**Background**

Restaurants are short of floor staff, and much of a waiter's shift goes on walking between kitchen and tables. We need a self-driving serving robot with three open trays and a touch screen. We build and test service robots in our own hall, with a fixture and prototype shop. Job shops nearby cover sheet metal, machining, castings, plastics, rubber, finishing and electronics. Dealers sell, rent and repair our machines on site.

**Goals**

- Carry 10 kg on each tray, 30 kg in all, even with one tray's full load standing at its front.
- Give each tray at least 330 × 420 mm of flat floor and room for dishes 170 mm high. Dealers can reset the two upper trays' heights.
- Travel at 1 m/s and stop within 0.5 m on a dry floor.
- Run nine hours on a charge.
- Detect people, chair legs and overhanging table tops ahead.
- Let a dealer exchange the battery, a drive or the main obstacle sensor with hand tools.

**Constraints**

- 1,500 robots a year.
- Turn round on the spot in an 800 mm aisle. At most 550 mm wide, 1,450 mm high and 50 kg empty.
- Level indoor floors, at times wet, whose hollows and humps put a wheel up to 8 mm out of line. It must keep its drive there.
- A spilled bowl must not reach the electrics.
- The structure takes a 100 N push, sideways at the top of the frame or backward at the top of the screen, and sways no more than 10 mm sideways.
- An emergency stop within a standing person's reach that works without software. The stopped robot can be pushed aside.
- Our charging station touches the robot's rear with two sprung contacts, 50 and 64 mm above the floor, at 5 A. A plug-in charger must also fit.

## Design

**What a full shift asks of the wheels**

At the limits, 50 kg of robot carries 30 kg of food. I set the hardest stop at 1.5 m/s², which takes 1²/(2 × 1.5) = 0.33 m from full speed. That needs 80 × 1.5 = 120 N at the floor, or 60 × 0.086 = 5.2 N·m at each of two 172 mm wheels. A 6.5 inch servo hub motor gives 7 N·m rated and 18 peak, and 1 m/s is only 111 rpm.

Geared motors in line with the wheels would do it too. Two of about 110 mm would fill 220 of the 324 mm between the tyres, where a 120 mm wide battery has to lie. The hub motor has no gears, so it can also be turned by hand when switched off, and the stopped robot can be pushed.

Each hub hangs on its 16 mm axle, clamped 26 mm from the tyre's middle. Half the laden weight gives 392 × 26 = 10.2 N·m. Counted as a 14 mm tube with a 9 mm bore (223 mm³), the axle sees 46 MPa.

**Turning round in an 800 mm aisle**

With driven wheels at the rear, 170 mm behind the middle, the front tray corners would swing through a circle of about 950 mm. With the axle in the middle, the farthest point is a tray corner at 322 mm, so the circle is 645 mm. Four castors, two ahead and two behind, carry the ends.

**Keeping the tyres down**

On a rigid chassis the castors would bridge an 8 mm hollow and leave a driven wheel in the air. So each hub motor shares a bent steel rocker with the front castor on its side. The rocker turns on a 12 mm pin in plastic bushes, 115 mm ahead of the axle. It moves from 4.5° down to 5° up, which is 9 and 10 mm at the wheel. Rubber buffers end the travel and a small shock absorber presses the wheel down.

The pin's place is a compromise. The body would tip forward about the pins, so they lie far forward. With the castor trailing, that leaves the driven wheel about 38/153 = 25% of the pin's load, plus the spring's push and the motor's own weight. Even so, a hard stop with only one tray loaded, at its front, could tip the body. Two steel blocks of 3 kg each, sawn from 70 × 60 mm bar, are therefore screwed to the castor bridge over the rear castors. They hold the body down with 58 × 0.29 = 17 N·m more.

The blocks load the castors and not the tyres. Without them I estimate that a 1.5 m/s² stop would need a tyre friction of 0.5 empty and 0.66 full. With them it needs 0.5 × 49/43 = 0.57 and 0.66 × 79/73 = 0.71.

**Two posts and an arch**

A single mast behind the trays would take 100 N at some 450 mm, or 45 N·m, at one joint. Two side posts stand nearer the load. At the highest setting the lever is 303 mm, so each takes 15 N·m, and both ends of the trays stay open.

The base's top is only 450 mm wide. Straight posts there would leave 392 mm between them. Instead they step out by 15 mm above the bottom tray, and the upper trays get 422 mm. The 8° lean carries the arch about 100 mm behind the axle, so the screen stands clear of the front of the top tray.

Each post is a straight aluminium extrusion between two die-cast knees, joined by 8 mm steel splice plates. A 5 mm steel strap ties the tops together inside the arch. If each post were a plain cantilever, a 100 N side push at the arch's crown would give 50 × 660 = 33 N·m at the lower splice. The plate's net section there is 42 × 8 mm, or 448 mm³, so it sees 74 MPa. The single row of screws on each side works harder: 33 N·m over the 9 mm to the plate's edge is 1.8 kN on each M5.

**Trays that move up and down**

Every post has six rows of two M5 threads, 63 mm apart. A bracket hangs in a slot by two pins while its screws go in. Because the post leans, each row lies farther back than the one below. Long slots in the bracket let the tray keep its place over the base.

Under each upper tray a cross beam carries two aluminium bars, 20 × 10 mm. With 100 N at the front, each bar bends by 50 × 210 = 10.5 N·m at its tapped hole (267 mm³ net), or 39 MPa. The M5 screws take about 15,200/38 = 400 N each.

**Seeing and stopping**

A 2D lidar looks through a slot 135 to 153 mm above the floor. The slot ends behind the front corners and leaves about 210° of view. One depth camera looks forward from the base for table tops. Another, under the screen, looks over the top tray at the floor. A ceiling camera reads position tags.

The stop button has two contacts. One tells the control board. The other opens the motor driver's own stop input, and 0.7 s later a timer drops both drive relays.

**Power, cables and spilled soup**

The bought pack holds 25.9 × 20.8 = 539 Wh, so nine hours allow 60 W on average. Computers, sensors, display and light take about 30 W, and the rest is for driving, boards and losses.

Motor leads leave through the hollow axles with slack for the rockers. Power and stop wires climb the left post and Ethernet the right, behind screwed covers. Liquid that passes the rear seam of the base's top drips into a gutter, which ends over two drain holes.

**What 1,500 a year pays for**

Fifteen different PC-ABS mouldings cover the robot and form its trays. Their walls are 3 mm, or 2 mm in the small service panel, with draft and, where screws bite, cored bosses. The volume also carries one post extrusion and two small casting dies. The 26 different steel and aluminium sheet pieces stay laser-cut, mostly bent, with clinch nuts where the sheet is too thin for a strong thread, because press tools for so many shapes wouldn't pay. Motors, castors, shocks, battery, driver, computers and sensors are bought.

**Building and mending it**

The bottom plate comes first, then the pinned rockers, castor bridge with its steel blocks, columns, skids, battery tunnel and electronics. The deck follows with the post feet and a hatch that carries the computer, then the upper base covers, posts, arch and head. The skirt halves, lidar, battery and trays come last.

The battery drops out after four screws and a plug, and the lidar after four screws and its plug. A motor's clamp has four screws from below, and its leads unplug under the hatch. The robot must be raised or laid down for this, which is a two-person job.

**Check against the brief**

- Load of 10 kg a tray, 30 kg in all: strength met in the bars, at 39 MPa against 170 for 6063-T6, and in the axles, at 46 against at least 235 for steel. It isn't shown for the tray brackets' 2 mm ledges and the 3 mm cross beams, whose front ends take the tilting load; their stress has to be worked out before release. A hard stop with only one tray loaded, at its front, relies on the steel over the rear castors and is to be tested. A full robot's hard stop needs a tyre friction of at least 0.71, which the stopping test must show.
- Tray floor: met; the smallest is 378 × 466 mm.
- Dish height: met, 193 mm at the lowest gap as set. Upper trays adjustable: met, six rows.
- Speed of 1 m/s: met; the motor's 200 W at 7 N·m is 28.6 rad/s, or 2.5 m/s. Stop: 0.33 m on a dry floor, to be tested; on a wet one the tyres slip and it is longer. Where floors get wet the controller holds it to 0.5 m/s. From there a stop within 0.5 m takes 0.25 m/s², and so a tyre friction of about 0.71 × 0.25/1.5 = 0.12; a braking test has to confirm that speed.
- Nine hours: to be tested.
- Detection ahead: to be tested. There is no bumper or cliff switch, and the robot is blind behind. The controller therefore lets it reverse at no more than 0.1 m/s, from which it stops in 3 mm, and the depth cameras also watch for steps down. Protection on contact: missed. A contact strip round the skirt, with a gap where the charging station touches, must open the driver's stop input; its profile, which must reach out past the skids, its joints at the skirt's seams and its lead have to be worked out.
- Exchange with hand tools: met.
- 1,500 a year: met by the processes chosen.
- Aisle: met, 78 mm spare each side. Width 504 mm over the skids and height 1,280 mm: met. Mass: 49 kg estimated, of which the steel blocks are 6 kg, to be weighed. The columns are aluminium, as steel ones would add 0.6 kg; the contact strip, the longer skids, the catch against tipping backward and whatever the arch's core gains must fit in the 1 kg left.
- Drive on uneven floors: met for 8 mm. A rear castor may lift on a twisted floor, and the 63 mm castors climb sharp edges poorly.
- Spills: to be tested.
- Push of 100 N: sideways, with the base held, the splice plates hold, at 74 MPa against 235 for S235, but the 4 mm aluminium walls that their screws pull on still need a sum; sway is estimated at 5 mm, to be tested, as is the push on the screen. Free on the floor, the empty robot starts to tilt sooner, at about 481 × 0.126/1.0 = 61 N sideways, because its body stands on pins and rear castors 126 mm from the middle. Four aluminium skids under the bottom plate, 250 mm from the middle and 12 mm off the floor, catch that tilt. With 30 mm lost to the lean, the robot topples at about 481 × 0.22/1.0 = 106 N at the arch's shoulders, but at 481 × 0.22/1.08 = 98 N at its crown: missed. The skids must reach farther out, within the 550 mm allowed, before a push test can prove them. With its wheels held, about 40 + 17/1.0 = 57 N forward at the stop button tilts the body until the rockers reach their stops. Tipping backward: missed. The rear castors can swing in to 153 mm behind the axle, and without the blocks above them the robot's centre of mass lies about 10 mm behind it. With the wheels held, some 422 × 0.143/1.28 = 47 N at the top of the screen then tips it. A catch behind, clear of the charging station, has to be worked out.
- Emergency stop: missed for a person in front. The button is 1.1 m up, and the timer and relays cut the drive without software, but it sits behind the screen, so that person must reach round. It must move onto the arch beside the screen, in view from the front and pressed downward. The arch's steel core lies only about 30 mm under the cover there, and the button is 34 mm deep without its wires, so the core's shape and stiffness have to be worked out again. Pushing aside: met. The stop leaves the 1 ohm brake resistor across the driver, but at 0.5 m/s the motors give at most 24 × 5.8/28.6 = 4.9 V, a drag of 4.9²/0.5 = 48 N. With no friction brake, the robot won't hold on a slope without power.
- Charging: met, contacts at 50 and 64 mm and a socket above them.

The model that follows has no contact strip, no stop button on the arch, no catch against tipping backward and no skids that reach far enough out. Each protects people, so all four hold up its release.

design.py (build123d, millimetres) builds the pieces and their assembly, and ends with product, the parts list, where each made piece names the folder of its shop programs. Its other words: bodies: what moves as one, the first standing still; joins: how the copies of a body hold; joints: a tree, each at 0 in the pose drawn; stops: copies that meet at the end of a range; loops: pins that close a linkage; rolls: how it runs on the floor; springs: their two ends; order: each copy with the way it comes from, and how far; show: about six seconds of the product at work; along: threaded on before the wire is fixed; limbs: a latch, tab or flap that bends as part of its piece; carries: the load of its use; yearly: how many are made in a year; spec: the ratings, loads, sizes and flows of such a product; drives: what moves each axis; tools: tool points with their payload; harnesses: wires and cables with their ends, holds and runs, cut to length. Part 1 of 4:

FILE: design.py
"""Three-tray restaurant serving robot. The origin is on the floor under the middle of the drive axle; the screen faces -y."""

import functools
import math

from build123d import *


SIDES = (-1, 1)
WALL = 3  # mouldings
GAP = 0.5  # seam between two covers
CLEAR = {3: 3.4, 4: 4.5, 5: 5.5, 6: 6.6, 8: 9}  # clearance holes, ISO 273 medium
SEAT = {3: 4.2, 4: 5.4, 6: 8.7, 10: 14}  # holes for self-clinching nuts
DOWEL_D, DOWEL_TIGHT, DOWEL_SLIP = 4, 3.98, 4.05  # ISO 2338 dowel, and the reamed holes that it is pressed and slid into
STUD_D = 3  # self-clinching studs and pins, and their holes
BOSS_D, PILOT_D, TAPPING_CLEAR = 7, 2.8, 3.9  # for a 3.5 mm tapping screw
SUNK_D = 11.2  # countersink for an ISO 10642 M5 head
WELL_D, WELL_WALL = 9.5, 2.2  # cored well that a screw head sits in

# Base. Its walls are rows of (height, how far the wall stands inside the plan).
BASE_W, BASE_L, BASE_CORNER, BASE_CROWN = 480, 516, 105, 1000
SKIRT_LOW, SLOT_LOW, SLOT_HIGH, BASE_TOP, BASE_RIM = 25, 135, 153, 228, 231
SLOT_END, SLOT_PINHOLE, PINHOLE_D = -147, (-136, 144), 3
SKIRT_SEAM = Plane((0, 0, SLOT_LOW), z_dir=(0, 1, 0.012))  # between the skirt's halves; its lean is their draft
SKIRT_ROWS = [(SKIRT_LOW, 0), (118, 1.8), (SLOT_LOW, 5.5)]
WAIST_ROWS = [(66, -1), (101, 6), (SLOT_LOW, 7)]  # the front steps in over a sloping band
CHEEK_FOOT, CHEEK_RISE, CHEEK_BEVEL = (-125, 75), 37, 45  # where that band turns up the side
UPPER_ROWS = [(SLOT_LOW, 6.5), (BASE_RIM, 15)]
SKIRT_FLANGE, TOP_EDGE, BAND_FLANGE = 26, 18.5, 58  # inside the plan
GUTTER_EDGE, GUTTER_FLOOR, DRIP_LIP = 36, 216, 1.8  # spills that pass the top's rear seam are led out beside the deck
BAND_SEAM = 150  # seam between foot cover and rear band
COVER_KNEE, COVER_TIP = (-53.5, 218), (1, SLOT_LOW)  # slanted front edge of the white side
SCOOP_LOW, SCOOP_Y, SCOOP_W, SCOOP_TILT, SCOOP_FLARE = 201, -239, 84, 30, 22
SENSOR_W, SENSOR_H, SENSOR_Z = 66, 16, 213.5
PEDESTAL_W, PEDESTAL_L, PEDESTAL_R, PEDESTAL_TOP, PEDESTAL_FLANGE = 290, 320, 50, 278, 24
LIGHT_W, LIGHT_H = 230, 7
PANEL_W, PANEL_H, PANEL_Z = 92, 72, 77

# Posts. Heights run along the leaning post; depth runs fore and aft.
POST_LEAN, POST_Y = 8, -40
POST = Location((0, POST_Y, 0), (-POST_LEAN, 0, 0))
POST_X, POST_JOG, POST_THICK, POST_DEPTH, POST_FACE, POST_WALL = 240, 15, 29, 92, 62, 4
KNEE_X = POST_X - POST_JOG
COVER_LIP = 1.5
FOOT_SEAM, LOWER_SEAM, UPPER_SEAM, ARCH_SEAM = 246, 430, 850, 975
POST_LINE = [(KNEE_X, 361, 12), (POST_X, 392, 40), (POST_X, 891, 40), (KNEE_X, 922, 12)]  # x, height, radius of the outer face
HOLE_SPAN = 38  # between the two screws of a row
TRAY_ROW, TRAY_PITCH, TRAY_ROWS, TRAY_SLOT = 475, 63, 6, (22, 4, 10)  # slot: length, width, height above its row
SPLICE_ROW, SPLICE_T = 15, 8
RIB_W, RIB_H, RIB_END, SPOT_FACE = 10, 4, 28, (8, 1.5)  # ribs that deepen the trays' threads; seat of a cover screw
FOOT_ROWS, CORE_ROWS = (300, 338), (936, 957)  # a driver passes over the pedestal to the foot's rows
POST_BOSSES = (512, 638, 819)

# Arch
ARCH_TOP, ARCH_PEAK, ARCH_SHOULDER = 1088, 120, (223.7, 1022)
ARCH_UNDER = [(KNEE_X - POST_THICK, ARCH_SEAM), (195, 1008), (121, 1018), (72, 998)]
ARCH_BLENDS, CHIN_BULGE = (0.3, 0.07, 0.3), 33
ARCH_WELLS = (95, 150)
CORE_TOP, CORE_W, CORE_KNEE, CORE_FLAT = 1041, 52, 1015, 163
CORE_RIB_H, CORE_RIB_Y = 12, 10
STRAP_T = 5  # arch core and its ribs, foot plates and screen bracket

# Trays
TRAY_W, TRAY_L, TRAY_R, TRAY_CROWN, TRAY_Y = 418, 498, 62, 2200, -33
TRAY_SKIRT, TRAY_UNDER, TRAY_RIM, FENCE_H, FENCE_L = 10, 13, 4, 12, 352
TRAY_SETTINGS = (0, 4)  # the rows that the two upper trays hang on
LOW_W, LOW_L, LOW_R, LOW_Z, LOW_UNDER, LOW_RIM = 386, 474, 60, 291, 9, 2
LOW_FENCES = ((342, 16), (254, 9))  # length and height at the sides, and at the ends
MAT_T, MAT_RIB, MAT_CELL = 1.5, 0.5, 78

# Head. Its own x runs across, y up the screen, z out of it.
HEAD_TILT = 15
HEAD = Location((0, 26, 1147), (90 - HEAD_TILT, 0, 0))
HEAD_W, HEAD_H, HEAD_R, HEAD_D = 184, 274, 38, 54
GLASS_T, GLASS_INSET = 2, 3
LIT_W, LIT_H, LIT_Y = 135.4, 216.6, -8  # 10.1 inch, 16:10
LCD_W, LCD_H, LCD_T = 143, 229, 5
GRILLE_L, GRILLE_W, GRILLE_Y, GRILLE_Z, GRILLE_BAR = 66, 30, 39, -30, 2
PORT_L, PORT_W, PORT_Y, PORT_Z = 42, 12, -53, -28.6
PORT_OPENING, PORT_SHIFT, PORT_NECK = (28, 9), -5.5, 1.8  # it passes the 16 x 8 body of a USB-A plug
ANCHOR_AT, ANCHOR_D, ANCHOR_HEAD = 16.5, 4, 6.4  # peg that keeps the open flap on the bezel
PINHOLES, LENS_AT = (-3, -23), (55, 115)
CHIN_SLOT, CHIN_Z, CHIN_TILT = (92, 19), -18, 35  # the chin camera looks over the top tray at the floor ahead
BIB = [(ARCH_PEAK - 1, -51, 1), (87, -141, 34)]
BIB_RIB = (1.8, 110, 9)
HUMP_W, HUMP_BACK, HUMP_TOP = 136, 100, 131
HUMP_LOW, HUMP_D = -60, 126  # its depth is from the glass
COWL_D, COWL_PROUD, COWL_Y, COWL_SLANT = 140, 2.5, 72, 40  # the hump's top stands proud, above a slanted step
SCALLOP_AT, SCALLOP_D, SCALLOP_FLOOR = (63, -4), 20, -100
STOP_Y, POWER_Y, BUTTON_HOLE = -10, 33, 16.2  # holes for 16 mm panel buttons
SKY_Z, SKY_D = -97, 24  # ceiling camera's window
BEZEL_SCREWS = [(s * 80, y) for s in SIDES for y in (-14, 100)]
FRAME_SCREWS = [(s * 80, y) for s in SIDES for y in (-100, 83)]
FRAME_Z = -12
HUMP_SCREWS, MAST_Z = [(s * 31, y) for s in SIDES for y in (-24, 46)], -89

# What the covers are screwed to
DECK_TOP = 200
LIDAR_Y = -208
SKIRT_POSTS, SKIRT_POST_L = [(s * x, y) for x, y in ((206, -186), (223, -25), (223, 25), (60, 239)) for s in SIDES], 90
SHELL_SCREWS = [(s * x, y) for s in SIDES for x, y in ((188, -80), (172, 135))]
BAND_SCREWS = [(s * 70, 207) for s in SIDES]
TRAY_POSTS = [(s * 131, y) for s in SIDES for y in (-100, 100)]
TRAY_SCREWS = [(s * 150, y) for s in SIDES for y in (10, 90)]
BEAM_X, BEAM_W, BEAM_L = 180, 20, 400
TRAY_ABOVE_ROW, CROSS_W, CROSS_L, CROSS_T = 35, 410, 120, 3
LEDGE_X, LEDGE_W, LEDGE_ENDS = 197, 23, (-100, 46)  # the flange of a tray bracket, and its screws

# Chassis
THICK, THIN = 4, 2  # plate and sheet
PLATE_TOP, PLATE_INSET = 37, 4  # a knock sets the skirt's wall on the plate's edge
DRAIN_D, DRAIN_AT = 26, (210, BAND_SEAM - 4)
WHEEL_D, WHEEL_W, TRACK = 172, 46, 370  # 6.5 inch servo hub motor
AXLE_D, AXLE_FLATS, AXLE_BORE, AXLE_END, AXLE_SHOULDER = 16, 14, 9, 75, 26
CASTOR_X, CASTOR_Y, CASTOR_D, CASTOR_W, CASTOR_TRAIL, CASTOR_ROOMS = 126, 176, 63, 22, 23, (126, 116)
ROCKER_Z = (WHEEL_D + AXLE_FLATS) / 2  # its underside, which is also the castors' height
ROCKER_W, ROCKER_H, ROCKER_ENDS, ROCKER_RANGE = 56, 24, (-198, 104), (-4.5, 5)
PIVOT_Y, PIVOT_Z, PIVOT_EAR = -115, 112, 13  # the body would tip forward about these pins, so they lie far forward and high
PIVOT_D, BUSH_D, BUSH_L = 12, 14, 6  # flanged bushes 12 x 14 x 6
PIVOT_SPAN = ROCKER_W + 2.8 + 2 * THICK  # over the bracket's cheeks
PIVOT_FOOT, PIVOT_HOLES, PIVOT_DOWELS = (13, 43), [(-12, 28), (12, 28), (0, 58)], [(0, 22), (0, 72)]
CLAMP_ENDS = (-20, TRACK / 2 - CASTOR_X - AXLE_SHOULDER)  # the axle's shoulder butts on it and sets the track
CLAMP_L, CLAMP_H, CLAMP_NIP, CLAMP_HOLES, CLAMP_DOWELS = 44, 22, 0.3, (24, 30), [(0, -15), (0, 15)]
BUFFER_Y, BUFFER_D, BUFFER_H, STOP_H, STOP_L = 90, 20, 35, 118, 46
STOP_HOLES = [(-12, -13), (-12, 13)]
SHOCK_L, SHOCK_Y, SHOCK_SEAT, SHOCK_ARM_TOP = 100, 55, 20, 192
CLEVIS_W, CLEVIS_EYE, CLEVIS_HOLES = 20, 16, 28
COLUMN_D, COLUMNS = 16, (390, 200)
BRIDGE_W, BRIDGE_L, BRIDGE_HOLES = 132, 60, (92, 36)
WEIGHT_ENDS, WEIGHT_L, WEIGHT_H, WEIGHT_SCREWS = (76, 168), 70, 60, [(90, -20), (90, 20)]  # steel over the rear castors holds the body down in a hard stop
WEIGHT_POCKET = (22, 14)  # room for the castor's nut and stem
SKID_ENDS, SKID_LOW, SKID_L, SKID_GRIP = (206, 252), 12, 32, 8  # skids catch a sideways tilt
SKID_X, SKID_Y, SKID_SPAN = 214, 116, 16  # their screws
SKID_FEET = [(s * SKID_X, end * SKID_Y + y) for s in SIDES for end in SIDES for y in (-SKID_SPAN / 2, SKID_SPAN / 2)]
BATTERY_W, BATTERY_L, BATTERY_H, BATTERY_Y = 120, 220, 80, -10
PAD_T, PAD_FREE, PAD_R = 7, 10, 6  # foam, squeezed by 30%
BOX_H, BOX_FEET, PLUG_NOTCH = 30, (92, 246), (36, 38)  # the box is screwed on from below, and comes down with the battery and its plug
SUPPORT_Z = PLATE_TOP - THICK + BATTERY_H + PAD_T
SUPPORT_W, SUPPORT_ENDS, SUPPORT_NOTCH, SUPPORT_FEET = 144, (-100, 138), (-62, 22), [(83, y) for y in (-88, -30, 50, 122)]
RESISTOR_AT, RESISTOR_HOLES = (128, 165), (37, 35)
DRIVER_W, DRIVER_L, DRIVER_H, DRIVER_Y, DRIVER_HOLES = 97, 126, 31, -40, (80, 140)
COMPUTER_W, COMPUTER_L, COMPUTER_H, COMPUTER_AT, COMPUTER_HOLES = 110, 90, 42, (20, -10), (90, 104)
LIDAR_Z, LIDAR_D, LIDAR_HOLES, LIDAR_FEET = 106, 70, (40, 40), (112, 40)
LIDAR_FOOT = PLATE_TOP - THICK - THIN  # its bracket is screwed on from below
DECK_W, DECK_FRONT, DECK_FLANGE = 436, -130, 31
GROMMET, PEG_GROMMET, PEG_AT = (20, 14), (10, 6), (114, 179)  # hole and bore; y and z of a foot cover's peg
COVER_RIBS = (0, 63, 126)
DECK_WINDOW, DECK_WINDOW_AT, GROMMET_AT = (176, 262), (0, 23), (104, -90)  # the window opens on the driver and the power board
HATCH_W, HATCH_L, HATCH_HOLES, HATCH_NOTCH, HATCH_NOTCH_AT = 232, 194, (204, 166), (110, 100), (15, 120)
FOOT_Y, FOOT_HOLES, FOOT_HOLES_X = -11, (60, 100), 166
FOOT_W, FOOT_DEPTH, FOOT_ARCH = 62, 20, (20, 24)  # the channel that a post is screwed to, and its cable way
SHELF_Z, SHELF_SCREWS = SLOT_HIGH + 0.5, [(-120, -119), (0, -119), (120, -119)]
CAMERA_W, CAMERA_H, CAMERA_HOLES, CAMERA_FEET = 90, 25, 45, [(-55, -178), (55, -178)]  # depth camera, two M3 in its back
CAMERA_AT, CAMERA_RISE = (-221, 211.5), 5  # the front one sees the floor from half a metre ahead, and table tops
RECESS_W, RECESS_H, RECESS_Y, RECESS_D, PANEL_SCREWS = 80, 34, 15, 12, 68
SWITCH_X, SOCKET_X, CONTACT_L, CONTACT_YS = 14, -15, 66, (-13, -27)
PANEL_FEET = [(-30, 224), (30, 224)]

# Circuit boards as width, length; their holes lie 5 inside the corners
BOARD_T, BOARD_R, BOARD_HOLE, STANDOFF = 1.6, 3, 3.2, 8
POWER_BOARD, CONTROL_BOARD, HEAD_BOARD, CONTROLLER = (140, 104), (70, 100), (84, 60), (106, 70)
POWER_AT, CONTROL_AT, HEAD_BOARD_AT, CONTROLLER_AT = (0, 112), (-80, 21), (0, 52), (32, -55)


# Outlines and features that several pieces share

UP = (Align.CENTER, Align.CENTER, Align.MIN)
DOWN = (Align.CENTER, Align.CENTER, Align.MAX)
FAR = 1500


def tan(degrees):
    return math.tan(math.radians(degrees))


def path(corners, close=False):
    """A wire through corners (x, y), rounded where a corner is (x, y, radius)."""
    points, ends = [Vector(c[0], c[1]) for c in corners], []
    for k, (corner, p) in enumerate(zip(corners, points)):
        if len(corner) < 3 or not corner[2]:
            ends.append((p, None, p))
            continue
        a, b = (points[k - 1] - p).normalized(), (points[(k + 1) % len(points)] - p).normalized()
        half, r = math.acos(a.dot(b)) / 2, corner[2]
        ends.append((p + a * r / math.tan(half), p + (a + b).normalized() * (r / math.sin(half) - r), p + b * r / math.tan(half)))
    edges = []
    for k, (first, middle, last) in enumerate(ends):
        if middle is not None:
            edges.append(Edge.make_three_point_arc(first, middle, last))
        following = ends[(k + 1) % len(ends)][0]
        if (close or k < len(ends) - 1) and (following - last).length > 1e-6:
            edges.append(Edge.make_line(last, following))
    return Wire(edges)


def outline(corners, plane=Plane.XY):
    """The face inside those corners, looking along the plane's normal."""
    turn = sum(a[0] * b[1] - a[1] * b[0] for a, b in zip(corners, corners[1:] + corners[:1]))
    return plane * Face(path(corners if turn > 0 else corners[::-1], close=True))


def both_sides(half):
    """Corners of the +x half, followed by their mirror images."""
    return half + [(-c[0], *c[1:]) for c in half[::-1]]


def beside(corners, distance):
    """Corners of an open line, moved to its left."""
    points = [Vector(c[0], c[1]) for c in corners]
    ways = [(b - a).normalized() for a, b in zip(points, points[1:])]
    moved = []
    for p, a, b in zip(points, ways[:1] + ways, ways + ways[-1:]):
        q = p + Vector(-(a + b).Y, (a + b).X) * (distance / (1 + a.dot(b)))
        moved.append((q.X, q.Y))
    return moved


def folded(corners, t, plane):
    """The section of a bent sheet that lies to the left of a line. Every bend has an inside radius of one thickness."""
    lefts = [(b[0] - a[0]) * (c[1] - b[1]) > (b[1] - a[1]) * (c[0] - b[0]) for a, b, c in zip(corners, corners[1:], corners[2:])]
    near, far = ([0, *[t * (1 + (left == outer)) for left in lefts], 0] for outer in (True, False))
    return outline([(*c, r) for c, r in zip(corners, near)] + [(*c, r) for c, r in zip(beside(corners, t), far)][::-1], plane)


def grid(across, along, x=0, y=0):
    """The four corners of a hole pattern."""
    return [(x + a, y + b) for a in about(across) for b in about(along)]


def block(x, y, z):
    """A box between two limits on each axis."""
    return Solid.make_box(abs(x[1] - x[0]), abs(y[1] - y[0]), abs(z[1] - z[0]), Plane((min(x), min(y), min(z))))


def about(size):
    return -size / 2, size / 2


def pad(width, length, radius, z=0, inset=0):
    """A rounded rectangle at height z."""
    x, y, r = width / 2 - inset, length / 2 - inset, radius - inset
    return outline(both_sides([(x, -y, r), (x, y, r)]), Plane.XY.offset(z))


def crowned(width, length, corner, crown, z=0, inset=0):
    """A plan with straight sides, crowned ends and round corners."""
    with BuildSketch(Plane.XY.offset(z)) as plan:
        Rectangle(width - 2 * inset, 2 * length)
        for side in SIDES:
            with Locations((0, side * (crown - length / 2))):
                Circle(crown - inset, mode=Mode.INTERSECT)
        fillet(plan.vertices(), corner - inset)
    return plan.sketch.face()


def taper(d, z0, z1, draft=1):
    """A cone on the z axis, d across at z0, that widens toward z1."""
    way = math.copysign(1, z1 - z0)
    return Solid.make_cone(d / 2, d / 2 + abs(z1 - z0) * tan(draft), abs(z1 - z0), Plane((0, 0, z0), z_dir=(0, 0, way)))


def pilot(floor, mouth, draft=0.3):
    """The cored hole of a screw boss."""
    return taper(PILOT_D + 0.1, mouth, floor, -draft)


def well(seat, mouth, hole):
    """A cored screw well that bears at height seat and opens at mouth: its body, and the hollow and hole in it."""
    way = math.copysign(1, mouth - seat)
    hollow = taper(WELL_D, seat + way * WALL, mouth + way * 20, 1.5).fuse(taper(hole, seat - way, seat + way * (WALL + 1)))
    return taper(WELL_D + 2 * WELL_WALL, seat, mouth, 1.5), hollow


def at_height(rows, z):
    """The row that the first or last stretch of a wall reaches at height z."""
    (z0, a), (z1, b) = rows[:2] if z < rows[1][0] else rows[-2:]
    return z, a + (b - a) * (z - z0) / (z1 - z0)


# Base covers

def base_plan(z, inset):
    return crowned(BASE_W, BASE_L, BASE_CORNER, BASE_CROWN, z, inset)


def base_body(rows, low, high, wall=0):
    rows = [at_height(rows, low), *rows[1:-1], at_height(rows, high)]
    return Solid.make_loft([base_plan(z, inset + wall).outer_wire() for z, inset in rows], ruled=True)


def cheek_front(x, z):
    """The y of the bevel that runs up the side from the waist."""
    return CHEEK_FOOT[0] + (z - CHEEK_FOOT[1]) / tan(CHEEK_RISE) - CHEEK_BEVEL * (BASE_W / 2 + 1 - x) / 9


def cheeks(low, high, wall=0):
    """Between that bevel and the white cover, each side of the skirt rises to a point on the upper shell."""
    (knee_y, knee_z), (tip_y, tip_z), foot = COVER_KNEE, COVER_TIP, SKIRT_ROWS[1]
    lean = (tip_y - knee_y) / (knee_z - tip_z)
    with BuildPart() as both:
        sections = []
        for x, ahead in ((BASE_W / 2 - 12, 1), (BASE_W / 2 + 1, 22)):
            front, rear = cheek_front(x, foot[0]), tip_y - ahead + (tip_z - foot[0]) * lean
            peak = foot[0] + (rear - front) / (lean + 1 / tan(CHEEK_RISE))
            sections.append(outline([(front, foot[0]), (rear, foot[0]), (cheek_front(x, peak), peak)], Plane.YZ.offset(x - wall)))
        loft(sections, ruled=True)
        face = [(BASE_W / 2 - wall - foot[1] - (z - foot[0]) * tan(2), z) for z in (low, high)]
        extrude(outline([(0, low), *face, (0, high)], Plane.XZ), BASE_L, both=True, mode=Mode.INTERSECT)
        mirror(about=Plane.YZ)
    return both.part


@functools.cache
def skirt_body(wall=0):
    """The skirt as a solid; with a wall, the room inside it."""
    low, high = WAIST_ROWS[0][0], SLOT_LOW + 5
    with BuildPart() as waist:
        sections = []
        for x, outside in both_sides([(x - wall, x) for x in (BASE_W / 2 + 1, BASE_W / 2 - 8)]):
            slant = [(cheek_front(outside, z), z) for z in (low, high)]
            sections.append(outline([(-BASE_L, low), *slant, (-BASE_L, high)], Plane.YZ.offset(x)))
        loft(sections, ruled=True)
        add(base_body(WAIST_ROWS, low - 5, high + 5, wall), mode=Mode.SUBTRACT)
    with BuildPart() as body:
        add(base_body(SKIRT_ROWS, SKIRT_LOW - wall, SLOT_LOW - wall, wall))
        add(waist.part, mode=Mode.SUBTRACT)
        add(cheeks(SKIRT_ROWS[1][0], SLOT_LOW - wall, wall))
    return body.part


PANEL = Location((0, BASE_L / 2 - 1, PANEL_Z), (-90, 0, 180))  # its z points out of the rear
SLOT_WALL_W = BASE_W - 24
LIDAR_HOLE = 66


def skirt_well():
    return well(PLATE_TOP + SKIRT_POST_L, SLOT_LOW - 1, CLEAR[4])


@functools.cache
def whole_skirt():
    body, hollow = skirt_well()
    with BuildPart() as skirt:
        add(skirt_body())
        add(skirt_body(WALL), mode=Mode.SUBTRACT)
        with BuildSketch(Plane.XY.offset(SLOT_LOW)):  # open behind the floor of the lidar slot
            add(base_plan(0, SKIRT_FLANGE))
            with Locations((0, SLOT_END + 10)):
                Rectangle(BASE_W, BASE_L, align=(Align.CENTER, Align.MIN), mode=Mode.INTERSECT)
            with Locations((0, LIDAR_Y)):
                Circle(LIDAR_HOLE / 2)
        extrude(amount=-WALL, mode=Mode.SUBTRACT)
        with Locations(*SKIRT_POSTS):
            add(body)
            add(hollow, mode=Mode.SUBTRACT)
        with BuildSketch(Plane.XY.offset(SLOT_LOW)):  # back wall of the slot; it slides in under the shelf's nuts
            with Locations((0, SLOT_END + 2)):
                Rectangle(SLOT_WALL_W, 2.4)
        extrude(amount=SLOT_HIGH - SLOT_LOW - 2, taper=1)
        loft([PANEL * pad(PANEL_W, PANEL_H, 6, z, inset) for z, inset in ((-5, -0.3), (5, -0.6))], mode=Mode.SUBTRACT)
    return skirt.part


def make_front_skirt():
    """Each half slides off with its four posts, once their screws are out of the bottom plate. The lidar comes out first."""
    with BuildPart() as half:
        add(whole_skirt())
        split(bisect_by=SKIRT_SEAM.offset(-GAP / 2), keep=Keep.BOTTOM)
    return half.part


def make_rear_skirt():
    with BuildPart() as half:
        add(whole_skirt())
        split(bisect_by=SKIRT_SEAM.offset(GAP / 2))
    return half.part


def scoop_plan(z, grow):
    rise = z - SCOOP_LOW
    x, y = SCOOP_W / 2 + rise * tan(SCOOP_FLARE) + grow / 2, SCOOP_Y + rise * tan(SCOOP_TILT) + grow / math.cos(math.radians(SCOOP_TILT))
    return outline(both_sides([(x + 30, y - 36), (x, y, 8 + grow)]), Plane.XY.offset(z))


def scoop(grow=0):
    """The hollow that the front camera looks out of."""
    return Solid.make_loft([scoop_plan(z, grow).outer_wire() for z in (SCOOP_LOW - grow, BASE_RIM + 6)], ruled=True)


def collar(side, wall=0):
    """The flared shoe that a post stands on."""
    outer, inner, half, face = KNEE_X + 5, KNEE_X - POST_THICK + wall, POST_DEPTH / 2 + 2 - wall, POST_FACE / 2 - wall * 0.6
    y = POST_Y + BASE_TOP * tan(POST_LEAN)
    rows = [(Plane((0, y + 2, BASE_TOP - WALL - wall / 3)), 30, 12, 5), (Plane((0, y + 2, BASE_TOP + 4)), 9, 5, 3.5), (Plane(POST).offset(FOOT_SEAM - GAP + wall / 3), 0, 0, 0)]
    sections = []
    for plane, flare, spread, rim in rows:
        x, r = side * (inner - flare + wall * flare / 25), 7 + flare / 2 - wall
        sections.append(outline([(side * outer, -half - rim), (side * outer, half + rim), (x, face + spread, r), (x, -face - spread, r)], plane).outer_wire())
    return Solid.make_loft(sections, ruled=True) & block(about(BASE_W - 2 * TOP_EDGE), about(FAR), about(FAR))


@functools.cache
def upper_body(wall=0):
    """The upper shell as a solid; with a wall, the room inside it."""
    with BuildPart() as hood:
        loft([scoop_plan(BASE_RIM + 2, 1), Pos(0, 0, -7) * scoop_plan(BASE_RIM + 2, 1.3)])
        add(base_body(UPPER_ROWS, BASE_TOP - 1, BASE_RIM + 5, 1.5), mode=Mode.INTERSECT)
    with BuildPart() as body:
        add(base_body(UPPER_ROWS, SLOT_LOW + GAP - wall, BASE_TOP - wall if wall else BASE_RIM, wall))
        if not wall:
            loft([base_plan(BASE_TOP, TOP_EDGE - 0.5), base_plan(BASE_RIM + 1, TOP_EDGE - 1.5)], mode=Mode.SUBTRACT)
            add(hood.part)
        add(scoop(wall), mode=Mode.SUBTRACT)
        loft([pad(PEDESTAL_W, PEDESTAL_L, PEDESTAL_R, z, wall - flare) for z, flare in ((BASE_TOP - WALL - wall, 8), (PEDESTAL_TOP - wall, 0))])
        add([collar(side, wall) for side in SIDES])
        add(cheeks(SLOT_LOW + GAP - wall, BASE_TOP, wall))
    return body.part


SENSOR = Location((0, SCOOP_Y + (SENSOR_Z - SCOOP_LOW) * tan(SCOOP_TILT), SENSOR_Z), (90, 0, 0))


def sensor_opening():
    return Solid.make_loft([(SENSOR * pad(SENSOR_W, SENSOR_H, SENSOR_H / 2 - 0.5, z, -z * tan(1))).outer_wire() for z in (-12, 70)])


def white_side(grow=0):
    """Side view of the white covers below the base's rim."""
    (knee_y, knee_z), (tip_y, tip_z) = COVER_KNEE, COVER_TIP
    front = POST_Y + BASE_RIM * tan(POST_LEAN) - POST_DEPTH / 2 / math.cos(math.radians(POST_LEAN))
    return beside([(front, BASE_RIM), (knee_y, knee_z), (tip_y, tip_z)], -grow)


def lidar_slot():
    side_view = [(-BASE_L, SLOT_LOW - 1), (SLOT_END + 1, SLOT_LOW - 1), (SLOT_END, SLOT_HIGH, 3), (-BASE_L, SLOT_HIGH)]
    return Solid.extrude(outline(side_view, Plane.YZ.offset(-BASE_W)), (2 * BASE_W, 0, 0))


def moulded_shell():
    top, knee, tip = white_side(GAP)
    with BuildPart() as white:  # what the foot covers and the rear band take over
        extrude(outline([(top[0], BASE_RIM + 1), (*knee, 12), tip, (tip[0], 0), (BASE_L, 0), (BASE_L, BASE_RIM + 1)], Plane.YZ), BASE_W, both=True)
        extrude(base_plan(BASE_TOP - WALL, TOP_EDGE), 10, mode=Mode.SUBTRACT)
    body, hollow = well(DECK_TOP, BASE_TOP - 1, CLEAR[4])
    with BuildPart() as shell:
        add(upper_body())
        add(upper_body(WALL), mode=Mode.SUBTRACT)
        add(white.part, mode=Mode.SUBTRACT)
        add(lidar_slot(), mode=Mode.SUBTRACT)
        add(sensor_opening(), mode=Mode.SUBTRACT)
        extrude(pad(PEDESTAL_W, PEDESTAL_L, PEDESTAL_R, PEDESTAL_TOP, PEDESTAL_FLANGE), -WALL, mode=Mode.SUBTRACT)  # service opening
        with Locations(*[(x, y, PEDESTAL_TOP) for x, y in TRAY_POSTS]):
            Hole(CLEAR[4] / 2, WALL)
        with Locations(*SHELL_SCREWS):
            add(body)
            add(hollow, mode=Mode.SUBTRACT)
        with BuildSketch(Plane.XY.offset(BASE_TOP - WALL)):  # drip lip over the rear band's gutter
            add(base_plan(0, TOP_EDGE + GAP))
            add(base_plan(0, TOP_EDGE + GAP + DRIP_LIP), mode=Mode.SUBTRACT)
            with Locations((0, BAND_SEAM)):
                Rectangle(BASE_W, BASE_L, align=(Align.CENTER, Align.MIN), mode=Mode.INTERSECT)
        extrude(amount=GAP - WALL)
    return shell.part


def make_upper_shell():
    with BuildPart() as shell:
        add(moulded_shell())
        with Locations(Location((0, *SLOT_PINHOLE), (0, 90, 0))):
            Hole(PINHOLE_D / 2)
    return shell.part


BAND_SHELF = BASE_TOP - WALL - GAP  # the upper shell's edge lies over it


def light_notch():
    return Solid.extrude(outline(both_sides([(LIGHT_W / 2 + 0.6, SLOT_LOW), (LIGHT_W / 2 + GAP, SLOT_LOW + LIGHT_H + GAP)]), Plane.XZ), (0, BASE_L, 0))


def band_room():
    """The room under the rear band's gutter and shelf."""
    with BuildPart() as room:
        add(base_body(UPPER_ROWS, SLOT_LOW, GUTTER_FLOOR - 2, WALL))
        loft([base_plan(GUTTER_FLOOR - WALL, GUTTER_EDGE + 2), base_plan(BAND_SHELF - WALL, GUTTER_EDGE + 2.5)])
    return room.part


def make_rear_band():
    body, hollow = well(DECK_TOP, BAND_SHELF - 1, CLEAR[4])
    with BuildPart() as band:
        add(base_body(UPPER_ROWS, SLOT_LOW + GAP, BASE_RIM))
        loft([base_plan(GUTTER_FLOOR, TOP_EDGE - 0.6), base_plan(BASE_RIM + 1, TOP_EDGE - 0.9)], mode=Mode.SUBTRACT)
        loft([base_plan(GUTTER_FLOOR, GUTTER_EDGE - 0.5), base_plan(BAND_SHELF, GUTTER_EDGE)])
        add(band_room(), mode=Mode.SUBTRACT)
        extrude(base_plan(BAND_SHELF, BAND_FLANGE), -WALL, mode=Mode.SUBTRACT)
        extrude(outline([(BAND_SEAM, SLOT_LOW), (BASE_L, SLOT_LOW), (BASE_L, BASE_RIM + 1), (BAND_SEAM + 2, BASE_RIM + 1)], Plane.YZ), BASE_W, both=True, mode=Mode.INTERSECT)
        add(light_notch(), mode=Mode.SUBTRACT)
        with Locations(*BAND_SCREWS):
            add(body)
            add(hollow, mode=Mode.SUBTRACT)
    return band.part


# Posts, built on the +x side of the leaning frame

def post_line(low, high):
    """The outer face of a post between two heights."""
    x = lambda z: POST_X if POST_LINE[1][1] < z < POST_LINE[2][1] else KNEE_X
    return [(x(low), low), *[c for c in POST_LINE if low < c[1] < high], (x(high), high)]


def swept(half, line):
    """A section, given as corners (fore and aft, depth under the outer face), led along a line."""
    section = outline(both_sides(half), Plane((line[0][0], 0, line[0][1]), x_dir=(0, 1, 0), z_dir=(line[1][0] - line[0][0], 0, line[1][1] - line[0][1])))
    return Solid.sweep(section, Plane.XZ * path(line))


CHANNEL_HALF = POST_DEPTH / 2 - 2
CHANNEL = [(POST_FACE / 2, POST_THICK, 7), (CHANNEL_HALF, WALL)]
CHANNEL_ROOM = [(POST_FACE / 2 - 2.5, POST_THICK - POST_WALL, 3), (CHANNEL_HALF - 4, WALL - 1)]
COVER = [(POST_DEPTH / 2 - 0.2, 0, 2.5), (POST_DEPTH / 2, WALL + COVER_LIP), (CHANNEL_HALF + 0.5, WALL + COVER_LIP), (CHANNEL_HALF + 0.4, WALL)]
WEB = POST_THICK - POST_WALL  # depth of the channel's floor


def post_holes(x, rows, centres=(), d=CLEAR[5], sunk=True):
    """Rows of two screw holes through the inner face of the post at x, and single holes for the cover's screws."""
    place = lambda y, z: Location((x - POST_THICK, y, z), (0, 90, 0))
    with BuildPart() as holes:
        with Locations(*[place(y, z) for z in rows for y in about(HOLE_SPAN)]):
            Cylinder(d / 2, POST_WALL + RIB_H, align=UP)
            if sunk:
                Cone(SUNK_D / 2, d / 2, (SUNK_D - d) / 2, align=UP)
        for z in centres:
            with Locations(place(0, z)):
                Cylinder(TAPPING_CLEAR / 2, POST_WALL, align=UP)
    return holes.part


def channel(low, high, draft=0):
    with BuildPart() as piece:
        add(swept(CHANNEL, post_line(low, high)))
        add(swept(CHANNEL_ROOM, post_line(low - 1, high + 1)), mode=Mode.SUBTRACT)
        if draft:
            line = post_line(low, high)
            for (x, z), way in ((line[0], 1), (line[-1], -1)):
                split(bisect_by=Plane((x - WALL + 0.5, 0, z), z_dir=(tan(draft), 0, way)))
    return piece.part


def knee_seats():
    """Cast seats that sink the heads of the foot cover's screws clear of the bottom tray."""
    d, depth = SPOT_FACE
    return [Location((KNEE_X - POST_THICK, 0, z), (0, 90, 0)) * taper(d, depth, 0, 10) for z in FOOT_ROWS]


def make_lower_knee():
    with BuildPart() as knee:
        add(channel(FOOT_SEAM, LOWER_SEAM, draft=1))
        add(knee_seats(), mode=Mode.SUBTRACT)
        add(post_holes(KNEE_X, FOOT_ROWS, FOOT_ROWS), mode=Mode.SUBTRACT)
        add(post_holes(POST_X, [LOWER_SEAM - SPLICE_ROW]), mode=Mode.SUBTRACT)
    return knee.part


def make_upper_knee():
    with BuildPart() as knee:
        add(channel(UPPER_SEAM, ARCH_SEAM - GAP, draft=1))
        add(post_holes(POST_X, [UPPER_SEAM + SPLICE_ROW]), mode=Mode.SUBTRACT)
        add(post_holes(KNEE_X, CORE_ROWS, CORE_ROWS[:1]), mode=Mode.SUBTRACT)
    return knee.part


TRAY_HEIGHTS = [TRAY_ROW + k * TRAY_PITCH for k in range(TRAY_ROWS)]
POST_SPLICES = [LOWER_SEAM + SPLICE_ROW, UPPER_SEAM - SPLICE_ROW]


def post_ribs():
    return [block((POST_X - WEB, POST_X - WEB + RIB_H), (y - RIB_W / 2, y + RIB_W / 2), (LOWER_SEAM, UPPER_SEAM)) for y in about(HOLE_SPAN)]


def make_post():
    length, width, above = TRAY_SLOT
    with BuildPart() as post:
        add(channel(LOWER_SEAM, UPPER_SEAM))
        add(post_ribs())
        with BuildSketch(Plane.YZ.offset(POST_X - WEB)):  # room for the splice plates
            with Locations((0, LOWER_SEAM), (0, UPPER_SEAM)):
                RectangleRounded(HOLE_SPAN + 12, 2 * RIB_END, 6)
        extrude(amount=RIB_H, mode=Mode.SUBTRACT)
        with Locations(*[Location((POST_X - POST_THICK, 0, z), (0, 90, 0)) for z in POST_BOSSES]):
            Cylinder(SPOT_FACE[0] / 2, SPOT_FACE[1], align=UP, mode=Mode.SUBTRACT)
        add(post_holes(POST_X, POST_SPLICES, POST_BOSSES), mode=Mode.SUBTRACT)
        add(post_holes(POST_X, TRAY_HEIGHTS, d=5, sunk=False), mode=Mode.SUBTRACT)
        with BuildSketch(Plane.YZ.offset(POST_X - POST_THICK)):
            with Locations(*[(0, z + above) for z in TRAY_HEIGHTS]):
                SlotOverall(length, width)
        extrude(amount=POST_WALL, mode=Mode.SUBTRACT)
    return post.part


def cover(low, high, bosses):
    """A length of white cover; bosses are (x of the outer face, height, depth of what they bear on)."""
    with BuildPart() as piece:
        add(swept(COVER, post_line(low, high)))
        for x, z, depth in bosses:
            with Locations(Location((x, 0, z), (0, -90, 0))):
                add(taper(BOSS_D, depth, WALL - 1, 0.6))
                add(pilot(WALL - 0.8, depth), mode=Mode.SUBTRACT)
    return piece.part


def make_post_cover():
    return cover(LOWER_SEAM + GAP, UPPER_SEAM - GAP, [(POST_X, z, WEB) for z in POST_BOSSES])


def make_knee_cover():
    return cover(UPPER_SEAM, ARCH_SEAM - GAP, [(KNEE_X, CORE_ROWS[0], WEB - STRAP_T)])


def make_right_foot_cover():
    top, knee, tip = white_side()
    low = SLOT_LOW + GAP
    with BuildPart() as piece:
        add(POST * cover(FOOT_SEAM - 30, LOWER_SEAM, [(KNEE_X, z, WEB - THICK) for z in FOOT_ROWS]))
        add(POST * block((0, KNEE_X - WALL), about(2 * POST_DEPTH), (0, FOOT_SEAM + 1)), mode=Mode.SUBTRACT)  # the lips end above the shoe
        split(bisect_by=Plane.XY.offset(BASE_RIM))
        with BuildPart():
            wall = [(BASE_W / 2 - inset, z) for z, inset in UPPER_ROWS]
            extrude(outline(wall + [(x - WALL, z) for x, z in wall[::-1]], Plane.XZ), BASE_L, both=True)
            extrude(outline([top, (*knee, 12), (tip[0], low, 12), (BAND_SEAM - GAP, low), (BAND_SEAM + 2 - GAP, BASE_RIM)], Plane.YZ), BASE_W, mode=Mode.INTERSECT)
        root, end = BASE_W / 2 - at_height(UPPER_ROWS, PEG_AT[1])[1] - WALL + 1, DECK_W / 2 - THICK - 4
        with Locations(Location((0, *PEG_AT), (0, 90, 0))):  # peg that pushes into a grommet in the deck's flange
            add(taper(PEG_GROMMET[1] + 0.4, end, root))
            add(pilot(root - 0.5, end), mode=Mode.SUBTRACT)
        with BuildSketch(Plane.YZ.offset(DECK_W / 2)):  # ribs that bear on that flange
            with Locations(*[(y, PEG_AT[1]) for y in COVER_RIBS]):
                Rectangle(1.5, 14)
        extrude(amount=root - DECK_W / 2, taper=-1)
    return piece.part


def make_left_foot_cover():
    with BuildPart() as piece:
        add(make_right_foot_cover())
        mirror(about=Plane.YZ, mode=Mode.REPLACE)
    return piece.part


# Arch, built in the leaning frame

ARCH_LINE = both_sides([(KNEE_X, ARCH_SEAM), (*ARCH_SHOULDER, 25), (ARCH_PEAK, ARCH_TOP, 14)])
HEAD_ON_ARCH = POST.inverse() * HEAD
BIB_BACK = -HEAD_D - WALL - GAP


@functools.cache
def arch_body(wall=0):
    """The dark underside of the arch, lofted through its sections; with a wall, the room inside it."""
    rim = beside(ARCH_LINE, WALL + GAP - wall / 2)[:3]
    rim.append((ARCH_UNDER[3][0] + 8, rim[2][1]))
    under = beside(both_sides(ARCH_UNDER), -wall)[:4]
    rows = [(*a, *b, bulge) for a, b, bulge in zip(rim, under, (0, 0, 0, CHIN_BULGE))]
    rows[0] = (rim[0][0], ARCH_SEAM - wall / 3, under[0][0], ARCH_SEAM - wall / 3, 0)
    rows += [(-a, b, -c, d, bulge) for a, b, c, d, bulge in rows[::-1]]
    mix = lambda a, b, t: tuple(p + (q - p) * t for p, q in zip(a, b))

    def section(row):
        top, floor = Vector(row[0], 0, row[1]), Vector(row[2], 0, row[3])
        depth, wide, face, r = (floor - top).length, CHANNEL_HALF - wall * 0.95, POST_FACE / 2 - wall * 0.75, 7 - wall
        bulge = row[4] * (1 - wall / 100)
        plane = Plane(top, x_dir=(0, 1, 0), z_dir=Vector(0, 1, 0).cross(floor - top))
        return outline([(-wide - bulge, 0), (wide, 0), (face, depth, r), (-face - bulge, depth, r)], plane)

    spans, last = [], rows[0]
    for k, blend in enumerate(ARCH_BLENDS + ARCH_BLENDS[::-1], 1):
        runs = [math.dist(rows[k][:2], rows[j][:2]) for j in (k - 1, k + 1)]
        before, after = (mix(rows[k], rows[j], blend * min(runs) / run) for j, run in zip((k - 1, k + 1), runs))
        spans += [[last, before], [mix(mix(before, rows[k], t), mix(rows[k], after, t), t) for t in (0, 0.25, 0.5, 0.75, 1)]]
        last = after
    with BuildPart() as body:
        for span in spans + [[last, rows[-1]]]:
            loft([section(row) for row in span], clean=False)
    return body.part


def arch_wells():
    """Bodies and hollows of the screw wells under the arch."""
    pairs = []
    for x, hole, mouth in zip(ARCH_WELLS, (CLEAR[4], TAPPING_CLEAR), (995, 1005)):
        pairs += [[Pos(side * x, 0) * s for s in well(CORE_TOP - STRAP_T, mouth, hole)] for side in SIDES]
    return zip(*pairs)


def behind_head():
    """Where the arch is open, and the head's bib closes it."""
    return HEAD_ON_ARCH * block(about(2 * ARCH_PEAK + 10), about(FAR), (BIB_BACK, 0))


def make_arch_shell():
    bodies, hollows = arch_wells()
    with BuildPart() as shell:
        add(arch_body())
        add(arch_body(WALL).cut(*bodies), mode=Mode.SUBTRACT)
        add(hollows, mode=Mode.SUBTRACT)
        add(behind_head(), mode=Mode.SUBTRACT)
    return shell.part


def make_arch_cover():
    x = ARCH_WELLS[1]
    roof = ARCH_TOP - (x - ARCH_PEAK) * (ARCH_TOP - ARCH_SHOULDER[1]) / (ARCH_SHOULDER[0] - ARCH_PEAK)
    with BuildPart() as bosses:
        with Locations((-x, 0), (x, 0)):
            add(taper(BOSS_D, CORE_TOP, roof + 5, 0.6))
            add(pilot(roof - WALL - 0.5, CORE_TOP, 0.6), mode=Mode.SUBTRACT)
        for side in SIDES:  # ribs that pass a push from the side to the steel core
            loft([Pos(side * (KNEE_X - WEB / 2 + STRAP_T), 0) * pad(WEB + 0.7 * (t - 2), t, 0, z) for z, t in ((CORE_KNEE - 22, 1.3), (CORE_TOP, 2.8))])
        within = [(*moved, *corner[2:]) for moved, corner in zip(beside(ARCH_LINE, WALL / 2), ARCH_LINE)]
        extrude(outline(within, Plane.XZ), BOSS_D, both=True, mode=Mode.INTERSECT)
    with BuildPart() as piece:
        add(swept(COVER, ARCH_LINE))
        add(bosses.part)
        notch = [(ARCH_PEAK + 0.5, -POST_DEPTH), (ARCH_PEAK + 0.5, 3 - POST_DEPTH / 2), (HUMP_W / 2 - 6, 3 - POST_DEPTH / 2), (HUMP_W / 2 - 7, -6, 4), (HUMP_BACK / 2 - 2, 10, 4)]
        extrude(outline(both_sides(notch), Plane.XY.offset(ARCH_TOP)), -10, mode=Mode.SUBTRACT)  # for the head's bib, bracket and cables
    return piece.part


# Trays; z = 0 is the top of the floor

def tray_plan(z=0, inset=0):
    return crowned(TRAY_W, TRAY_L, TRAY_R, TRAY_CROWN, z, inset)


def low_plan(z=0, inset=0):
    return crowned(LOW_W, LOW_L, LOW_R, TRAY_CROWN, z, inset)


def tray(plan, under, rim, fences, ribs):
    """A floor with a skirt below and a rim above, which rises into fences at the sides and perhaps the ends."""
    high = fences[0][1]
    with BuildPart() as above:
        add(block(about(FAR), about(FAR), (rim, high + 1)))
        for (length, height), plane in zip(fences, (Plane.YZ, Plane.XZ)):
            fence = outline(both_sides([(length / 2 + 2, 0), (length / 2, height, 2)]), plane)
            for side in SIDES:
                extrude(fence.moved(Pos(plane.z_dir * side * 180)), side * 100, mode=Mode.SUBTRACT)
    with BuildPart() as piece:
        loft([plan(-under), plan(high, 0.4)])
        loft([plan(-under, WALL - 0.3), plan(-WALL, WALL)], mode=Mode.SUBTRACT)
        loft([plan(0, WALL + 0.6), plan(high, WALL)], mode=Mode.SUBTRACT)
        add(above.part, mode=Mode.SUBTRACT)
        across, along, depth = ribs
        for x in across:
            extrude(Pos(x, 0) * pad(1.8, 2 * max(along) + 30, 0, -WALL), -depth, taper=1)
        for y in along:
            extrude(Pos(0, y) * pad(2 * max(across) + 30, 1.8, 0, -WALL), -depth, taper=1)
    return piece.part


def make_tray():
    with BuildPart() as piece:
        add(tray(tray_plan, TRAY_SKIRT, TRAY_RIM, [(FENCE_L, FENCE_H)], ((-135, -45, 45, 135), range(-210, 211, 70), 9)))
        with Locations(*TRAY_SCREWS):
            add(taper(BOSS_D, -TRAY_UNDER, 1 - WALL))
            add(pilot(-2.2, -TRAY_UNDER), mode=Mode.SUBTRACT)
    return piece.part


def make_bottom_tray():
    body, hollow = well(PEDESTAL_TOP - LOW_Z, -1, CLEAR[4])
    with BuildPart() as piece:
        add(tray(low_plan, LOW_UNDER, LOW_RIM, LOW_FENCES, ((-142, -50, 50, 142), (-200, -148, -50, 50, 148, 200), LOW_Z - PEDESTAL_TOP - WALL)))
        with Locations(*TRAY_POSTS):
            add(body)
            add(hollow, mode=Mode.SUBTRACT)
    return piece.part


def mat(plan):
    """A non-slip mat with a honeycomb of nested ribs."""
    cells = [(i * 1.5 * MAT_CELL, (j + i % 2 / 2) * math.sqrt(3) * MAT_CELL) for i in range(-2, 3) for j in range(-2, 3 - i % 2)]
    with BuildPart() as piece:
        extrude(plan(0, WALL + 1.5), MAT_T)
        with BuildSketch(Plane.XY.offset(MAT_T)):
            with Locations(*cells):
                for size in range(MAT_CELL - 5, 10, -18):
                    RegularPolygon(size, 6)
                    RegularPolygon(size - 5, 6, mode=Mode.SUBTRACT)
            add(plan(0, 14), mode=Mode.INTERSECT)
        extrude(amount=MAT_RIB)
    return piece.part


def make_mat():
    return mat(tray_plan)


def make_bottom_mat():
    return mat(low_plan)


# Head; z = 0 is the face of the glass

def head_plan(z, inset=0):
    return pad(HEAD_W, HEAD_H, HEAD_R, z, inset)


LEDGE = -GLASS_T - WALL


def bezel_room():
    return Solid.make_loft([head_plan(LEDGE, WALL + 0.9).outer_wire(), head_plan(-HEAD_D, WALL).outer_wire()], ruled=True)


def head_side(side, y, z=GRILLE_Z):
    """A plane just inside the bezel's side wall, with x up the screen and its normal outward."""
    return Plane((side * (HEAD_W / 2 - WALL - 1.2), y, z), x_dir=(0, 1, 0), z_dir=(side, 0, 0))


def bezel_boss_core():
    return taper(3.6, 14 - HEAD_D, 0, 1.5)


def make_bezel():
    with BuildPart() as bezel:
        loft([head_plan(0, 1), head_plan(-HEAD_D)], ruled=True)
        fillet(bezel.edges().group_by(Axis.Z)[-1], 0.8)
        add(bezel_room(), mode=Mode.SUBTRACT)
        extrude(head_plan(0, GLASS_INSET - GAP), -GLASS_T, mode=Mode.SUBTRACT)
        with BuildSketch():
            with Locations((0, LIT_Y)):
                RectangleRounded(LCD_W + 2, LCD_H + 2, 1)
            with Locations(LENS_AT):
                Circle(5)
        extrude(amount=LEDGE, mode=Mode.SUBTRACT)
        with Locations(*BEZEL_SCREWS):
            add(taper(BOSS_D, -HEAD_D, LEDGE + 1, 1.5))
            add(pilot(12 - HEAD_D, -HEAD_D), mode=Mode.SUBTRACT)
            add(bezel_boss_core(), mode=Mode.SUBTRACT)
        with Locations(*FRAME_SCREWS):
            add(taper(BOSS_D, FRAME_Z, LEDGE + 1))
            add(pilot(LEDGE + 1.8, FRAME_Z), mode=Mode.SUBTRACT)
        for side in SIDES:
            with BuildSketch(head_side(side, GRILLE_Y)):  # loudspeaker grille
                for k in range(7):
                    SlotOverall(GRILLE_L - 2 * k * GRILLE_BAR, GRILLE_W - 2 * k * GRILLE_BAR - (k == 6) * 3, mode=Mode.SUBTRACT if k % 2 else Mode.ADD)
                with Locations(*[(y, 0) for y in about(GRILLE_L - GRILLE_W - 6)]):
                    Rectangle(GRILLE_BAR, GRILLE_W, mode=Mode.SUBTRACT)
            extrude(amount=2 * WALL, mode=Mode.SUBTRACT)
        with BuildSketch(head_side(1, 0, PORT_Z)):
            with Locations((PORT_Y + PORT_SHIFT, 0)):
                RectangleRounded(*PORT_OPENING, 1)
            with Locations((PORT_Y + ANCHOR_AT, 0)):
                Circle(ANCHOR_D / 2)
            with Locations(*[(y, 0) for y in PINHOLES]):
                Circle(1)
        extrude(amount=2 * WALL, mode=Mode.SUBTRACT)
        extrude(head_side(1, PORT_Y, PORT_Z) * pad(PORT_L, PORT_W, 2.5, PORT_NECK + 0.75), WALL, mode=Mode.SUBTRACT)  # the flap lies flush in this rebate
        with BuildSketch(Plane((0, WALL + 1.2 - HEAD_H / 2, CHIN_Z), x_dir=(1, 0, 0), z_dir=(0, -1, 0))):
            SlotOverall(*CHIN_SLOT)
        extrude(amount=2 * WALL, mode=Mode.SUBTRACT)
    return bezel.part


ARCH_ROOF = Plane(HEAD_ON_ARCH.inverse() * Pos(0, 0, ARCH_TOP + GAP))


@functools.cache
def hump(wall=0):
    """The housing behind the screen; with a wall, the room inside it."""
    def section(depth, proud):
        x, r = HUMP_W / 2 + proud - wall, 8 - wall
        half = [(x, 1 - HEAD_D if wall else -HEAD_D - 1), (x - 3, 20 - depth + wall * 0.4, r), (HUMP_BACK / 2 + proud - wall * 0.4, wall - depth, r)]
        return outline(both_sides(half), Plane.XZ.offset(-HUMP_LOW))

    with BuildPart() as body:
        extrude(section(COWL_D, COWL_PROUD), -HEAD_H)
        split(bisect_by=Plane((0, HUMP_TOP - wall, SKY_Z), z_dir=(0, -1, tan(2))))
        fillet(body.faces().sort_by(Axis.Y)[-1].edges().sort_by(Axis.Z)[:-1], 5 - wall)
        split(bisect_by=Plane((0, COWL_Y, -COWL_D), z_dir=(0, 1, tan(COWL_SLANT))).offset(wall))
        extrude(section(HUMP_D, 0), HUMP_LOW - COWL_Y)
        with Locations(*both_sides([SCALLOP_AT])):
            add(taper(SCALLOP_D + 2 * wall, SCALLOP_FLOOR + wall, -COWL_D, 3), mode=Mode.SUBTRACT)
    return body.part

def make_head_back():
    with BuildPart() as back:
        with BuildSketch(Plane.XY.offset(-HEAD_D)):
            add(head_plan(0))
            add(outline(both_sides(BIB)))
        extrude(amount=-WALL)
        add(hump().split(ARCH_ROOF))
        add(hump(WALL), mode=Mode.SUBTRACT)
        extrude(Pos(0, -75) * pad(HUMP_W - 8, 50, 8, -HEAD_D), -WALL, mode=Mode.SUBTRACT)  # cable way from the arch
        with BuildSketch(Plane.XY.offset(-HEAD_D)):  # ribs that carry the hump's walls on into the bib
            with Locations(*on_both([(HUMP_W / 2 - 1.5, 0), (HUMP_W / 2 + 4, 0)], y=HUMP_LOW + 5)):
                Rectangle(*BIB_RIB[:2])
        extrude(amount=BIB_RIB[2], taper=1)
        with Locations(*HUMP_SCREWS):
            add(taper(BOSS_D, MAST_Z, 1 - HUMP_D, 0.6))
            add(pilot(WALL + 1 - HUMP_D, MAST_Z - 6), mode=Mode.SUBTRACT)
            add(taper(TAPPING_CLEAR, MAST_Z - 6, MAST_Z), mode=Mode.SUBTRACT)  # stepped, for a stiff core pin
        with Locations(*[(x, y, -HEAD_D) for x, y in BEZEL_SCREWS]):
            Hole(TAPPING_CLEAR / 2, WALL)
        with Locations(*[(0, y, -HUMP_D) for y in (STOP_Y, POWER_Y)]):
            Hole(BUTTON_HOLE / 2, WALL)
        with Locations(Location((0, HUMP_TOP, SKY_Z), (-90, 0, 0))):
            add(taper(SKY_D, -WALL - 1, 1, 2), mode=Mode.SUBTRACT)
    return back.part


def make_cover_glass():
    # one unbroken pane with a printed border; the lit area and the lens are drawn through it
    with BuildPart() as glass:
        extrude(head_plan(0, GLASS_INSET), -GLASS_T)
        with BuildSketch():
            with Locations((0, LIT_Y)):
                Rectangle(LIT_W, LIT_H)
            with Locations(LENS_AT):
                Circle(4)
        extrude(amount=-GLASS_T, mode=Mode.SUBTRACT)
    return glass.part


def make_display_panel():
    with BuildPart() as panel:
        with Locations((0, LIT_Y)):
            Box(LIT_W, LIT_H, GLASS_T, align=DOWN)
        with Locations((0, LIT_Y, -GLASS_T)):
            Box(LCD_W, LCD_H, LCD_T, align=DOWN)
    return panel.part


# Chassis; only the skids' toes are visible

def board_holes(size, at=(0, 0)):
    return grid(size[0] - 10, size[1] - 10, *at)


def on_both(points, x=0, y=0):
    """Hole places about (x, y), and their mirror images."""
    return [(side * (x + a), y + b) for side in SIDES for a, b in points]


def drilled(*patterns):
    """Circles for patterns of (diameter, places). A tapped hole has its thread's diameter."""
    with BuildSketch() as holes:
        for d, places in patterns:
            with Locations(*places):
                Circle(d / 2)
    return holes.sketch


SHOCK_LOW = Vector(0, SHOCK_Y, ROCKER_Z + THICK + CLEVIS_EYE)
SHOCK_RISE = SHOCK_ARM_TOP - THICK - CLEVIS_EYE - SHOCK_LOW.Z
SHOCK_HIGH = SHOCK_LOW + Vector(0, -math.sqrt(SHOCK_L**2 - SHOCK_RISE**2), SHOCK_RISE)
CLEVIS_ROW = [(0, y) for y in about(CLEVIS_HOLES)]
COLUMN_L = DECK_TOP - THICK - PLATE_TOP
HATCH_SCREWS = grid(*HATCH_HOLES, *DECK_WINDOW_AT)


def make_bottom_plate():
    with BuildPart() as plate:
        with BuildSketch():
            add(base_plan(0, PLATE_INSET))
            with GridLocations(TRACK, 0, 2, 1):
                RectangleRounded(WHEEL_W + 10, WHEEL_D + 4, 8, mode=Mode.SUBTRACT)
            with GridLocations(2 * CASTOR_X + 20, 0, 2, 1):  # motors, castors, lidar and battery come out downward
                RectangleRounded(CLAMP_L + 28, CLAMP_L + 12, 8, mode=Mode.SUBTRACT)
            with Locations((0, LIDAR_Y + 7)):
                RectangleRounded(LIDAR_D + 22, LIDAR_D + 18, 8, mode=Mode.SUBTRACT)
            with Locations((0, BATTERY_Y)):
                RectangleRounded(BATTERY_W + 10, BATTERY_L + 10, 8, mode=Mode.SUBTRACT)
            with Locations((0, BATTERY_Y + BATTERY_L / 2 + 5)):
                RectangleRounded(PLUG_NOTCH[0], 2 * PLUG_NOTCH[1], 12, mode=Mode.SUBTRACT)
            add(drilled(
                *[(room, on_both([(CASTOR_X, end * CASTOR_Y)])) for room, end in zip(CASTOR_ROOMS, SIDES)],
                (DRAIN_D, on_both([DRAIN_AT])),
                (CLEAR[8], grid(*COLUMNS)),
                (CLEAR[6], on_both([(0, 0), *STOP_HOLES], CASTOR_X, BUFFER_Y)),
                (CLEAR[4], SKIRT_POSTS),
                (SEAT[6], on_both(PIVOT_HOLES, CASTOR_X, PIVOT_Y) + grid(*BRIDGE_HOLES, 0, CASTOR_Y)),
                (DOWEL_TIGHT, on_both(PIVOT_DOWELS, CASTOR_X, PIVOT_Y)),
                (4, on_both(SUPPORT_FEET) + SKID_FEET + PANEL_FEET + grid(*BOX_FEET, 0, BATTERY_Y) + grid(*LIDAR_FEET, 0, LIDAR_Y))), mode=Mode.SUBTRACT)
        extrude(amount=THICK)
    return plate.part


COLUMN_THREAD, COLUMN_DRILL, COLUMN_CHAMFER = 16, 22, 0.5


def make_column():
    with BuildPart() as column:
        Cylinder(COLUMN_D / 2, COLUMN_L, align=UP)
        chamfer(column.edges().filter_by(GeomType.CIRCLE), COLUMN_CHAMFER)
        with Locations(Pos(0, 0, COLUMN_L), Rot(180, 0, 0)):
            Hole(4, COLUMN_THREAD)
            Hole(3.4, COLUMN_DRILL)
    return column.part


def make_top_deck():
    x, low = DECK_W / 2, -DECK_FLANGE
    with BuildPart() as deck:
        extrude(folded([(x, low), (x, 0), (-x, 0), (-x, low)], THICK, Plane.XZ), BASE_L, both=True)
        with BuildSketch():
            add(outline(both_sides([(x, DECK_FRONT), (x, -DECK_FRONT), (x - 22, -DECK_FRONT), (x - 22, 188, 20), (164, 220, 20), (95, 233, 20)])))
            with Locations(DECK_WINDOW_AT):
                RectangleRounded(*DECK_WINDOW, 12, mode=Mode.SUBTRACT)
            add(drilled(
                (GROMMET[0], [GROMMET_AT]),
                (CLEAR[8], grid(*COLUMNS)),
                (CLEAR[4], board_holes(CONTROL_BOARD, CONTROL_AT)[:2]),  # two standoffs' studs locate the hatch
                (SEAT[6], on_both(grid(*FOOT_HOLES), FOOT_HOLES_X, FOOT_Y)),
                (SEAT[4], SHELL_SCREWS + BAND_SCREWS + TRAY_POSTS + SHELF_SCREWS + HATCH_SCREWS + grid(*RESISTOR_HOLES, *RESISTOR_AT))), mode=Mode.SUBTRACT)
        extrude(amount=low, mode=Mode.INTERSECT)
        with Locations(Location((0, PEG_AT[0], PEG_AT[1] - DECK_TOP), (0, 90, 0))):
            Hole(PEG_GROMMET[0] / 2)
    return deck.part
